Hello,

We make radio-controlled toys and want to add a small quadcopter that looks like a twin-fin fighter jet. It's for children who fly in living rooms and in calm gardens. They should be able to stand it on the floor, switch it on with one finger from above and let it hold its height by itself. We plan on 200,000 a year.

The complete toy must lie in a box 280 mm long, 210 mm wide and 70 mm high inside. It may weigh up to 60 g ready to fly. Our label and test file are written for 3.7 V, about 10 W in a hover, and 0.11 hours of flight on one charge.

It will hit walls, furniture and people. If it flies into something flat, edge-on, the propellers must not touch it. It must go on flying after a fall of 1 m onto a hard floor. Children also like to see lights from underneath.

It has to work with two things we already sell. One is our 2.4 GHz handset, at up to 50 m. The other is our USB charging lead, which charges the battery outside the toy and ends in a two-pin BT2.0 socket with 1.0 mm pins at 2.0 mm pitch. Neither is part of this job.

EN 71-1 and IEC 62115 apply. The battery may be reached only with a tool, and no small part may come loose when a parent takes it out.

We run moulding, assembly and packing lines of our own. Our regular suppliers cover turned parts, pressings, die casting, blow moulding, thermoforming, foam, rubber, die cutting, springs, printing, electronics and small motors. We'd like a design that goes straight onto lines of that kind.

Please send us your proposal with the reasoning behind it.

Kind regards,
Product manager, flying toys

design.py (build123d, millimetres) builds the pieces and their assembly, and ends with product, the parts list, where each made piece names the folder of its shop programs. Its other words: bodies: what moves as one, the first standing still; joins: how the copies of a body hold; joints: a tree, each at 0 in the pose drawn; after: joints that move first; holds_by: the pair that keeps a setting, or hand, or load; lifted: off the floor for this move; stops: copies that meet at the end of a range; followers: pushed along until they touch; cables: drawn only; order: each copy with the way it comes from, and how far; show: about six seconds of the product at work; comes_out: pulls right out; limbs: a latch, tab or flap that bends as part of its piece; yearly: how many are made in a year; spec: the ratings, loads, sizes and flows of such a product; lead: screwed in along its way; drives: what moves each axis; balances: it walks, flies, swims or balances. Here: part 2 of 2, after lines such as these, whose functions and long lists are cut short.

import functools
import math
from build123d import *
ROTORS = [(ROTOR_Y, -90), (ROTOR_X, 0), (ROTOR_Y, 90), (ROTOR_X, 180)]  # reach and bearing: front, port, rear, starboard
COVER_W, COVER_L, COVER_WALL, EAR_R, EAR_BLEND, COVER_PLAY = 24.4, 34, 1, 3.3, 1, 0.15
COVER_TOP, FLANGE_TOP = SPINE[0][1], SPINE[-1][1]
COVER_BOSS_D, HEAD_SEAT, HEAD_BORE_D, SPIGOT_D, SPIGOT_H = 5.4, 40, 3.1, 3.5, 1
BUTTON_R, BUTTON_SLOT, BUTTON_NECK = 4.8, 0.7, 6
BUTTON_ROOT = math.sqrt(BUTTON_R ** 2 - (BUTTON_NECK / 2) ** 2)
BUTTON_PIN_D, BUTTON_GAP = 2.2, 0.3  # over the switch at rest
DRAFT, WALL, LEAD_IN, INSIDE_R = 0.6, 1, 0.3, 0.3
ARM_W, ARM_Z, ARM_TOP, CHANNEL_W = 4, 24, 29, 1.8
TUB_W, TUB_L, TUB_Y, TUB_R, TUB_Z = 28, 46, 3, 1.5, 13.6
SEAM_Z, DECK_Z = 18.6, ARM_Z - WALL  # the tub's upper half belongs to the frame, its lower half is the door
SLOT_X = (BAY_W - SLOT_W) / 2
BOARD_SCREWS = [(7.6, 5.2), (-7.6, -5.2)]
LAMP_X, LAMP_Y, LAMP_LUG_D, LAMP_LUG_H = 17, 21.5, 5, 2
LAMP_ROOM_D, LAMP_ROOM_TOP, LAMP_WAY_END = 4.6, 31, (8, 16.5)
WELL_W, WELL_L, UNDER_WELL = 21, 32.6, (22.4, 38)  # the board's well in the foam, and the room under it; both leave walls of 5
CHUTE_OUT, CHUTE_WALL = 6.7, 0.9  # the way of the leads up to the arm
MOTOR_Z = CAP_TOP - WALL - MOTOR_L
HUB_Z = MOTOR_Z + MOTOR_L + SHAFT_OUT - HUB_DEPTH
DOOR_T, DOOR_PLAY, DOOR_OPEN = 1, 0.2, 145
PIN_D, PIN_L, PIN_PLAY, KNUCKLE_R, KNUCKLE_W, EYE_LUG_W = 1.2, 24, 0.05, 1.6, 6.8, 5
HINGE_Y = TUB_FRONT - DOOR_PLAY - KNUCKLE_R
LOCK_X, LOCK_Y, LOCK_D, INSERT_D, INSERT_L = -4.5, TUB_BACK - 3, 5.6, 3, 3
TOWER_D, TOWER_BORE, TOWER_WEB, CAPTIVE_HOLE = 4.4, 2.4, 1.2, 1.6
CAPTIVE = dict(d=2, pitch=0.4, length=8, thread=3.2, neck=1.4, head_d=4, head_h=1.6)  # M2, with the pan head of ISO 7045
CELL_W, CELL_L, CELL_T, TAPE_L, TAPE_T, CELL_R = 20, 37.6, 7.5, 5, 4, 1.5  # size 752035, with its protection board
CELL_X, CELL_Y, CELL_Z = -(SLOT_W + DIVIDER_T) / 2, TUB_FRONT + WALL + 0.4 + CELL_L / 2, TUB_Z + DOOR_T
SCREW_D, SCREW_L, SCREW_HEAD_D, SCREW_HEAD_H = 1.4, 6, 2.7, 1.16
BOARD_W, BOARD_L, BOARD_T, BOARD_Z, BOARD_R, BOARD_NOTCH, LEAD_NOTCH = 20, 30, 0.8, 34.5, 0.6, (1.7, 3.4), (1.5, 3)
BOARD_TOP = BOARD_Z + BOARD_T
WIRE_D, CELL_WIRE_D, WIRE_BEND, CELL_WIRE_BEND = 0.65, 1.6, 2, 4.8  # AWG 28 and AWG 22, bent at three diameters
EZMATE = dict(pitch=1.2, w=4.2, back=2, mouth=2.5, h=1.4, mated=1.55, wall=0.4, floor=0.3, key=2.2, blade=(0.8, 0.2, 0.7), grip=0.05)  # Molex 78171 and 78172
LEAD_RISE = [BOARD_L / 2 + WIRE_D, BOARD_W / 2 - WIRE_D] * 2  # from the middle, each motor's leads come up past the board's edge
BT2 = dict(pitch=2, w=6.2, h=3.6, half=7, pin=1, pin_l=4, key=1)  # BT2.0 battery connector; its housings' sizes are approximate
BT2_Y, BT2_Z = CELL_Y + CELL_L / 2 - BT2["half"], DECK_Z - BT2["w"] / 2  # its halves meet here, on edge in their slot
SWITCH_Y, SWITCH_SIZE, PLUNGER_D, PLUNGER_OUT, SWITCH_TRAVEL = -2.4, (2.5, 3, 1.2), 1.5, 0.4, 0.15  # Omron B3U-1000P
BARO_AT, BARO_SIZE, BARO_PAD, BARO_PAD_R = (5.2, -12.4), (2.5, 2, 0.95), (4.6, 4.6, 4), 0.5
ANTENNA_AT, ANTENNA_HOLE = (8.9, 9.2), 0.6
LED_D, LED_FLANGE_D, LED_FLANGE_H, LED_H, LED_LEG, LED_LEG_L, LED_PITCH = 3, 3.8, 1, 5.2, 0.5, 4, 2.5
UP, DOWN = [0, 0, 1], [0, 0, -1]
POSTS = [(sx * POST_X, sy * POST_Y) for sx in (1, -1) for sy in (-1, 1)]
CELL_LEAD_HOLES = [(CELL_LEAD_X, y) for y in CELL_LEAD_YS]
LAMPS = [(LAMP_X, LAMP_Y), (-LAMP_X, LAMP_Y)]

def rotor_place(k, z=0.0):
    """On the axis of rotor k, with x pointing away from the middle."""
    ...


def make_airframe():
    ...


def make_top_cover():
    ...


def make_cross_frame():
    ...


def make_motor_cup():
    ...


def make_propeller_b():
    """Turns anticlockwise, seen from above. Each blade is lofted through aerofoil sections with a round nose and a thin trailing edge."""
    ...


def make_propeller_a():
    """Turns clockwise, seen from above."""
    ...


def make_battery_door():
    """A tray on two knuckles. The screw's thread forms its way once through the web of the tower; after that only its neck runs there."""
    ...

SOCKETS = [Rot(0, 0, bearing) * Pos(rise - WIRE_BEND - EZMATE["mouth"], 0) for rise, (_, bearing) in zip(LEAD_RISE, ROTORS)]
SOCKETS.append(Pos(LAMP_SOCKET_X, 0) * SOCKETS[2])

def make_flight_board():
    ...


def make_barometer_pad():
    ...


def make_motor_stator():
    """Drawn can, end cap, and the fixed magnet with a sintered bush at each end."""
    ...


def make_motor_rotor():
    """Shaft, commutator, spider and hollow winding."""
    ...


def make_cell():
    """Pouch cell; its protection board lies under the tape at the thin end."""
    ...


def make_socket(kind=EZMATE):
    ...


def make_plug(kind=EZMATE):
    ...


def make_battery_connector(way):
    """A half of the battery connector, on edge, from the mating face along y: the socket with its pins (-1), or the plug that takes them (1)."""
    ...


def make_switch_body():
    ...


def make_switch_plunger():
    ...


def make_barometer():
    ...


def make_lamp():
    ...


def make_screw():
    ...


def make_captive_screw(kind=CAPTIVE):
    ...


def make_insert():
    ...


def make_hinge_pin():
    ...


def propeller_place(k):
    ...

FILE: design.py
if __name__ == "__main__":
    cup, stator, rotor, screw, lamp = make_motor_cup(), make_motor_stator(), make_motor_rotor(), make_screw(), make_lamp()
    propeller_a, propeller_b = make_propeller_a(), make_propeller_b()
    socket, plug, on_board = make_socket(), make_plug(), Pos(0, 0, BOARD_TOP)
    stator_ccw, rotor_ccw = make_motor_stator(), make_motor_rotor()
    assembly = Compound(children=[
        Location((0, 0, 0)) * make_cross_frame(),  # Cross frame-1
        Location((0, 0, 0)) * make_airframe(),  # Airframe-1
        Location((0, 0, 0)) * make_top_cover(),  # Top cover-1
        *[rotor_place(k) * cup for k in range(4)],  # Motor cup
        *[rotor_place(k, MOTOR_Z) * stator for k in (0, 2)],  # Motor stator
        *[rotor_place(k, MOTOR_Z) * rotor for k in (0, 2)],  # Motor rotor
        *[rotor_place(k, MOTOR_Z) * stator_ccw for k in (1, 3)],  # Motor stator CCW
        *[rotor_place(k, MOTOR_Z) * rotor_ccw for k in (1, 3)],  # Motor rotor CCW
        *[propeller_place(k) * propeller_a for k in (0, 2)],  # Propeller A
        *[propeller_place(k) * propeller_b for k in (1, 3)],  # Propeller B
        Location((0, 0, BOARD_Z)) * make_flight_board(),  # Flight board-1
        *[on_board * place * socket for place in SOCKETS],  # Lead socket
        *[on_board * place * plug for place in SOCKETS],  # Lead plug
        Location((SLOT_X, BT2_Y, BT2_Z)) * make_battery_connector(-1),  # Battery socket-1
        Location((SLOT_X, BT2_Y, BT2_Z)) * make_battery_connector(1),  # Battery plug-1
        Location((0, SWITCH_Y, BOARD_TOP)) * make_switch_body(),  # Power switch-1
        Location((0, SWITCH_Y, BOARD_TOP)) * make_switch_plunger(),  # Switch plunger-1
        Location((*BARO_AT, BOARD_TOP)) * make_barometer(),  # Barometer-1
        Location((*BARO_AT, BOARD_TOP)) * make_barometer_pad(),  # Barometer pad-1
        *[Location((x, y, ARM_Z + LED_FLANGE_H), (180, 0, 90)) * lamp for x, y in LAMPS],  # Belly LED
        Location((CELL_X, CELL_Y, CELL_Z)) * make_cell(),  # Battery cell-1
        Location((0, 0, 0)) * make_battery_door(),  # Battery door-1
        *[Location((x, y, HEAD_SEAT)) * screw for x, y in POSTS],  # Cover screw
        *[Location((x, y, BOARD_TOP)) * screw for x, y in BOARD_SCREWS],  # Board screw
        Location((LOCK_X, LOCK_Y, TUB_Z), (180, 0, 0)) * make_captive_screw(),  # Door screw-1
        Location((LOCK_X, LOCK_Y, SEAM_Z), (180, 0, 0)) * make_insert(),  # Door insert-1
        Location((-PIN_L / 2, HINGE_Y, SEAM_Z), (0, 90, 0)) * make_hinge_pin(),  # Hinge pin-1
    ])

ROTOR_NAMES = ["front", "port", "rear", "starboard"]
PROPELLERS = ["Propeller A-1", "Propeller B-1", "Propeller A-2", "Propeller B-2"]
STATORS = ["Motor stator-1", "Motor stator CCW-1", "Motor stator-2", "Motor stator CCW-2"]
ARMATURES = [name.replace("stator", "rotor") for name in STATORS]
SPINS = [-1, 1, -1, 1]  # clockwise or anticlockwise from above; opposite rotors turn alike
MOTOR = "716 coreless brushed DC motor 3.7 V, 50000 rpm free, 1.2 ohm, 3.1 A stalled"  # size and winding
MOTOR_CW, MOTOR_CCW = f"{MOTOR}, CW, red and blue leads", f"{MOTOR}, CCW, white and black leads"
SWITCH = "tactile switch Omron B3U-1000P, 12 V 50 mA"
SCREW = f"TAPPING {SCREW_D}x{SCREW_L}"
UNSCREW = round((CAPTIVE["length"] - CAPTIVE["thread"] - TOWER_WEB) / CAPTIVE["pitch"]) * 360  # until its thread meets the door's web
BUTTON_SWING = math.degrees((BUTTON_GAP + SWITCH_TRAVEL) / (BUTTON_ROOT - SWITCH_Y))


def lead(d, colour, points):
    """A wire through (point, direction) pairs."""
    return {"d": d, "finish": f"{colour} plastic", "through": [["frame", [round(v, 2) for v in at], [round(v, 3) for v in way]] for at, way in points]}


def into_plug(side):
    """The end of a lead, in its socket's coordinates: up past the board's edge and over into the plug."""
    y, z, mouth = side * EZMATE["pitch"] / 2, EZMATE["h"] - WIRE_D / 2, EZMATE["mouth"]
    return [((mouth + WIRE_BEND, y, BOARD_TOP + z - WIRE_BEND), UP), ((mouth, y, BOARD_TOP + z), (-1, 0, 0))]


def moved(points, place):
    turn = Location((0, 0, 0), place.orientation)
    return [(tuple((place * Pos(*at)).position), tuple((turn * Pos(*way)).position)) for at, way in points]


def motor_lead(k, side):
    """From the end cap, under the motor, up the cup's chute, along the arm's channel and up to the plug; red and white are plus."""
    bend, low, high, inward = WIRE_BEND, MOTOR_Z - WIRE_BEND, ARM_Z + WIRE_BEND, (-1, 0, 0)
    y, chute, rise = side * CHANNEL_W / 4, -(CHUTE_OUT - CHUTE_WALL - 0.7), LEAD_RISE[k] - ROTORS[k][0]
    way = [((-0.8, y, MOTOR_Z), DOWN), ((-0.8 - bend, y, low), inward), ((chute + bend, y, low), inward), ((chute, y, low + bend), UP),
           ((chute, y, high - bend), UP), ((chute - bend, y, high), inward), ((rise + bend, y, high), inward), ((rise, y, high + bend), UP)]
    return lead(WIRE_D, [("red", "blue"), ("white", "black")][k % 2][side > 0], moved(way, rotor_place(k)) + moved(into_plug(side), SOCKETS[k]))


def lamp_leads(side):
    """From the legs of the starboard LED, one pair runs to the plug, and one over the rear arm to the port LED."""
    tip, over, colour = ARM_Z + LED_FLANGE_H + LED_LEG_L - LED_LEG, ARM_TOP + WALL, "black" if side > 0 else "red"
    leg, inside = (LAMP_X - LED_LEG / 2, LAMP_Y - side * LED_PITCH / 2), (UNDER_WELL[0] / 2, 18.2 - side * WIRE_D * 0.6)
    (x, y, _), _ = moved(into_plug(side), SOCKETS[-1])[0]
    feed = [((-leg[0], leg[1], tip - WALL), (1, -0.5, 0)), ((-inside[0], inside[1], tip - WALL), (1, -0.5, 0)), ((x, y, LAMP_ROOM_TOP), UP)]
    link = [((-leg[0], leg[1], tip), (1, -0.5, 0.1)), ((-inside[0], inside[1], tip + WALL / 2), (1, -0.3, 0.1)), ((0, inside[1] - 0.6, over), (1, 0, 0)),
            ((*inside, tip + WALL / 2), (1, 0.3, -0.1)), ((*leg, tip), (1, 0.5, -0.1))]
    return [lead(WIRE_D, colour, feed + moved(into_plug(side), SOCKETS[-1])), lead(WIRE_D, colour, link)]


def cell_leads(pole):
    """The cell's lead turns round behind the divider to its plug. The board's lead comes down between the jaws; from there it is long
    enough for the socket to hang 15 out of the open bay, where it is plugged in the hand."""
    z, fore, colour = BT2_Z + pole * BT2["pitch"] / 2, (0, -1, 0), "red" if pole > 0 else "black"
    tape, (x, y) = CELL_Y + CELL_L / 2, CELL_LEAD_HOLES[pole < 0]
    bend = CELL_WIRE_BEND + (BT2["pitch"] if pole < 0 else 0)
    return [lead(CELL_WIRE_D, colour, [((SLOT_X - 2 * CELL_WIRE_BEND, tape, z), (0, 1, 0)), ((SLOT_X - CELL_WIRE_BEND, tape + CELL_WIRE_BEND, z), (1, 0, 0)),
                                       ((SLOT_X, tape, z), fore)]),
            lead(CELL_WIRE_D, colour, [((SLOT_X, BT2_Y - BT2["half"], z), fore), (((x + SLOT_X) / 2 - 0.3, y + bend, z), (-0.2, -1, 0)),
                                       ((x, y, z + bend), UP), ((x, y, BOARD_Z), UP)])]


AERIAL = lead(WIRE_D, "white", [((*ANTENNA_AT, BOARD_TOP), UP), ((ANTENNA_AT[0] - 0.5, ANTENNA_AT[1] - 3, BOARD_TOP + 3.5), (-0.1, -1, 0)),
                                ((8.2, -5, BOARD_TOP + 4), (0, -1, 0)), ((3, -9, BOARD_TOP + 4), (-1, 0, 0)),
                                ((-6, -9, BOARD_TOP + 4), (-1, 0, 0))])  # a quarter wave at 2.4 GHz


def four(name):
    return [f"{name}-{k + 1}" for k in range(4)]


product = {
    "name": "Fighter jet toy quadcopter",
    "yearly": 200000,
    "pieces": {
        "Airframe": {"folder": "airframe", "material": "foam", "finish": "#2b2927 plastic"},  # steam-moulded EPP beads
        "Cross frame": {"folder": "cross_frame", "material": "PP", "finish": "black plastic"},
        "Top cover": {"folder": "top_cover", "material": "PP", "finish": "black plastic"},
        "Motor cup": {"folder": "motor_cup", "material": "PP", "finish": "black plastic"},
        "Propeller A": {"folder": "propeller_a", "material": "PP", "finish": "black plastic"},
        "Propeller B": {"folder": "propeller_b", "material": "PP", "finish": "black plastic"},
        "Battery door": {"folder": "battery_door", "material": "PP", "finish": "black plastic"},
        "Flight board": {"folder": "flight_board", "material": "FR4", "finish": "green plastic"},
        "Barometer pad": {"folder": "barometer_pad", "material": "foam", "finish": "dark grey plastic"},
        "Motor stator": {"bought": MOTOR_CW, "material": "steel", "finish": "nickel", "grams": 2.16},
        "Motor rotor": {"bought": MOTOR_CW, "material": "copper", "finish": "steel", "grams": 0.4},
        "Motor stator CCW": {"bought": MOTOR_CCW, "material": "steel", "finish": "nickel", "grams": 2.16},
        "Motor rotor CCW": {"bought": MOTOR_CCW, "material": "copper", "finish": "steel", "grams": 0.4},
        "Battery cell": {"bought": "lithium polymer battery 3.7 V 350 mAh 25C with protection board", "material": "aluminium laminate",
                         "finish": "aluminium", "grams": 9.6},
        "Battery socket": {"bought": "socket BT2.0, 2 pins, 9 A, 15 A peak, on AWG 22 leads", "material": "PA6", "finish": "white plastic", "grams": 0.2},
        "Battery plug": {"bought": "plug BT2.0, 9 A, 15 A peak, on the cell's AWG 22 leads", "material": "PA6", "finish": "white plastic", "grams": 0.12},
        "Lead socket": {"bought": "socket Molex Pico-EZmate 78171-0002, 2 pins, 3 A", "material": "PA6", "finish": "black plastic", "grams": 0.03},
        "Lead plug": {"bought": "plug Molex Pico-EZmate 78172-0002, 3 A on AWG 28", "material": "PA6", "finish": "ivory plastic", "grams": 0.02},
        "Power switch": {"bought": SWITCH, "material": "PA6", "finish": "steel", "grams": 0.02},
        "Switch plunger": {"bought": SWITCH, "material": "PA6", "finish": "black plastic", "grams": 0.003},
        "Barometer": {"bought": "pressure sensor chip BMP280", "material": "steel", "finish": "steel", "grams": 0.01},
        "Belly LED": {"bought": "LED 3", "finish": "clear"},
        "Cover screw": {"bought": SCREW, "finish": "blackened steel"},
        "Board screw": {"bought": SCREW, "finish": "blackened steel"},
        "Door screw": {"bought": "captive pan head screw M2x8, cross recess, neck 1.4", "material": "steel", "finish": "blackened steel",
                       "threads": [{"male": True, "d": CAPTIVE["d"], "pitch": CAPTIVE["pitch"],
                                    "from": [0, 0, CAPTIVE["thread"] - CAPTIVE["length"]], "to": [0, 0, -CAPTIVE["length"]]}]},
        "Door insert": {"bought": f"INSERT M{CAPTIVE['d']}x{INSERT_L}"},
        "Hinge pin": {"bought": f"knurled steel pin {PIN_D} x {PIN_L}, straight knurl at one end", "material": "steel", "finish": "nickel"},
    },
    "bodies": {
        "frame": ["Cross frame-1"],
        **{f"{name} rotor": [ARMATURES[k], PROPELLERS[k]] for k, name in enumerate(ROTOR_NAMES)},
        "door": ["Battery door-1"],
        "door screw": ["Door screw-1"],
        "plunger": ["Switch plunger-1"],
    },
    "joins": [
        *[[stator, "Cross frame-1", "press"] for stator in STATORS],
        *[[cup, "Cross frame-1", "snap"] for cup in four("Motor cup")],
        ["Hinge pin-1", "Cross frame-1", "press"],
        ["Door insert-1", "Cross frame-1", "press"],  # set in hot
        *[[propeller, rotor, "press"] for propeller, rotor in zip(PROPELLERS, ARMATURES)],
        *[[f"Lead socket-{k}", "Flight board-1", "solder"] for k in range(1, 6)],
        *[[f"Lead plug-{k}", f"Lead socket-{k}", "press"] for k in range(1, 6)],  # a plug is held by its contacts and comes out
        *[[name, "Flight board-1", "solder"] for name in ("Power switch-1", "Barometer-1")],
        ["Battery plug-1", "Battery socket-1", "press"],  # plugged by hand for each flight
        ["Barometer pad-1", "Flight board-1", "glue"],  # at its rim only: its middle is squeezed over the sensor, whose port stays free
        *[[f"Belly LED-{k}", "Cross frame-1", "press"] for k in (1, 2)],
    ],
    "joints": [
        *[{"name": f"{name} rotor", "type": "hinge", "on": "frame", "moves": f"{name} rotor", "at": list(rotor_place(k, HUB_Z).position), "axis": UP}
          for k, name in enumerate(ROTOR_NAMES)],
        # The screw comes off its thread in the insert, and stays captive in the door
        {"name": "door screw", "type": "screw", "on": "frame", "moves": "door screw", "at": [LOCK_X, LOCK_Y, TUB_Z], "axis": DOWN,
         "pitch": CAPTIVE["pitch"], "range": [0, UNSCREW], "comes_out": True, "lifted": True},
        {"name": "door", "type": "hinge", "on": "frame", "moves": "door", "at": [0, HINGE_Y, SEAM_Z], "axis": [-1, 0, 0], "range": [0, DOOR_OPEN],
         "after": {"door screw": UNSCREW}, "lifted": True, "holds_by": ["Door screw-1", "Battery door-1"]},
        {"name": "switch", "type": "slide", "on": "frame", "moves": "plunger", "at": [0, SWITCH_Y, BOARD_TOP], "axis": DOWN,
         "range": [0, SWITCH_TRAVEL], "holds_by": ["Power switch-1", "Switch plunger-1"]},  # its own dome returns it
    ],
    "limbs": [{"name": "button", "of": "Top cover-1",
               "box": [[-BUTTON_R - 0.1, -BUTTON_R - 0.1, BOARD_TOP], [BUTTON_R + 0.1, BUTTON_ROOT, COVER_TOP + 1]],
               "at": [0, BUTTON_ROOT, COVER_TOP - COVER_WALL / 2], "axis": [1, 0, 0], "range": [0, round(BUTTON_SWING, 1)]}],
    "followers": [{"joint": "switch", "between": ["Switch plunger-1", "button"], "toward": -1}],
    "stops": [{"joint": "door", "at": 0, "between": ["Battery door-1", "Cross frame-1"]},
              {"joint": "door", "at": DOOR_OPEN, "between": ["Battery door-1", "Motor cup-1"]},
              *[{"joint": "door screw", "at": at, "between": ["Door screw-1", "Battery door-1"]} for at in (0, UNSCREW)]],
    # Direct drive, 0.68 mN m an ampere. Hover at 50 g: 22400 rpm, 0.57 mN m, 0.93 A. Full throttle at 3.7 V: 27500 rpm, 0.85 mN m, 1.4 A,
    # and 75 g of thrust from all four; 81 g on a fresh cell, 64 g at 3.3 V, where the controller lands it. Stalled: 2 mN m.
    "drives": [{"joint": f"{name} rotor", "by": [STATORS[k], ARMATURES[k]], "rated": 0.0006, "peak": 0.002,
                "speed": 165000, "brake": False} for k, name in enumerate(ROTOR_NAMES)],
    "balances": True,
    # Rails: VBAT, 3.0 to 4.2 V from the cell through AWG 22 leads and J1; 2.6 A in a hover and 5.6 A at full throttle, of the cell's 8.7 A.
    #        +3V0, 200 mA from U1, which the button SW1 starts and the controller U2 then holds on; a second press cuts it, and the drives with it.
    # Front, port, rear and starboard motor: MOSFETs Q1 to Q4 (5 A) with flyback diodes D1 to D4, sockets J2 to J5, two leads under each arm.
    #        All sockets are wired alike: the clockwise motors go front and rear, the anticlockwise ones in the wings.
    #        Plugs and AWG 28 leads are rated 3 A, which is what a stalled motor draws from a full cell: 4.2 V over its 1.2 ohm and 0.2 in the circuit.
    #        Shunts R13 to R16 give each motor's current to an analogue input of U2, which pulses them at 48 kHz. It cuts all four when one
    #        takes, for 0.2 s, over 70% of its stalled current at that duty and cell voltage, and after 5 s of idling under 40% duty.
    #        The cell's protection board stands behind it.
    # Belly LEDs: MOSFET Q5 with pull-down R21, socket J6, one pair of leads to the starboard LED and on from there to the port one.
    # Gyro U3 and barometer U4 (I2C) and the 2.4 GHz radio U5 (SPI) are on the board; the aerial is the one free wire. No brakes or encoders.
    "cables": [*[motor_lead(k, side) for k in range(4) for side in (-1, 1)], *lamp_leads(-1), *lamp_leads(1), *cell_leads(1), *cell_leads(-1), AERIAL],
    "order": [
        {"put": ["Cross frame-1"]},
        {"put": ["Door insert-1"], "from": DOWN, "travel": 10},
        {"group": "board", "steps": [
            {"put": ["Flight board-1"]},
            {"put": ["Power switch-1", "Switch plunger-1"], "from": UP, "travel": 10},
            {"put": ["Barometer-1"], "from": UP, "travel": 10},
            {"put": [*four("Lead socket"), "Lead socket-5"], "from": UP, "travel": 10},
            {"put": ["Barometer pad-1"], "from": UP, "travel": 10}]},
        {"put": ["Belly LED-1", "Belly LED-2"], "from": UP, "travel": 25},
        *[{"put": [stator, rotor], "from": DOWN, "travel": 30} for stator, rotor in zip(STATORS, ARMATURES)],
        {"put": four("Motor cup"), "from": DOWN, "travel": 25},
        {"put": ["@board"], "from": UP, "travel": 20},
        {"put": ["Board screw-1", "Board screw-2"], "from": UP, "travel": 15},
        {"put": [*four("Lead plug"), "Lead plug-5"], "from": UP, "travel": 10},  # pressed down into their open sockets by a fingertip
        {"put": ["Airframe-1"], "from": UP, "travel": 45},
        {"put": ["Top cover-1"], "from": UP, "travel": 30},
        {"put": four("Cover screw"), "from": UP, "travel": 30},
        {"put": PROPELLERS, "from": UP, "travel": 35},
        {"group": "connector", "steps": [  # the socket's leads are soldered to the board from the start
            {"put": ["Battery socket-1"]},
            {"put": ["Battery plug-1"], "from": [0, 1, 0], "travel": 20}]},
        {"put": ["@connector"], "from": DOWN, "travel": 25},
        {"put": ["Battery cell-1"], "from": DOWN, "travel": 25},
        {"put": ["Battery door-1"], "from": DOWN, "travel": 15},
        {"put": ["Hinge pin-1"], "from": [1, 0, 0], "travel": 28},
        {"put": ["Door screw-1"], "from": DOWN, "travel": 18, "lead": CAPTIVE["pitch"], "at": [LOCK_X, LOCK_Y, TUB_Z]},
    ],
    "show": [{"move": {"button": round(BUTTON_SWING, 1)}, "seconds": 0.3}, {"move": {"button": 0}, "seconds": 0.3}, {"light": True, "seconds": 0.4},
             *[{"move": {f"{name} rotor": 360 * spin * n for name, spin, n in zip(ROTOR_NAMES, SPINS, turns)}, "seconds": seconds, "steady": True}
               for turns, seconds in (((1, 1, 1, 1), 1), ((5, 5, 5, 5), 1.6), ((7, 8, 9, 8), 1.2), ((10, 12, 12, 10), 1.2))]],
    "spec": {"size": [183, 253, 64], "volts": 3.7, "watts": 10, "run_hours": 0.11,
             # A fall of 1 m onto the foam legs, 125 times their weight on a motor pod and on the door; at its peak it is twice that
             "loads": [*[{"on": stator, "newtons": 4.2, "way": DOWN} for stator in STATORS[:2]],
                       {"on": "Battery door-1", "newtons": 12, "way": DOWN, "at": [CELL_X, CELL_Y, CELL_Z]}],
             "grams": 50},
}
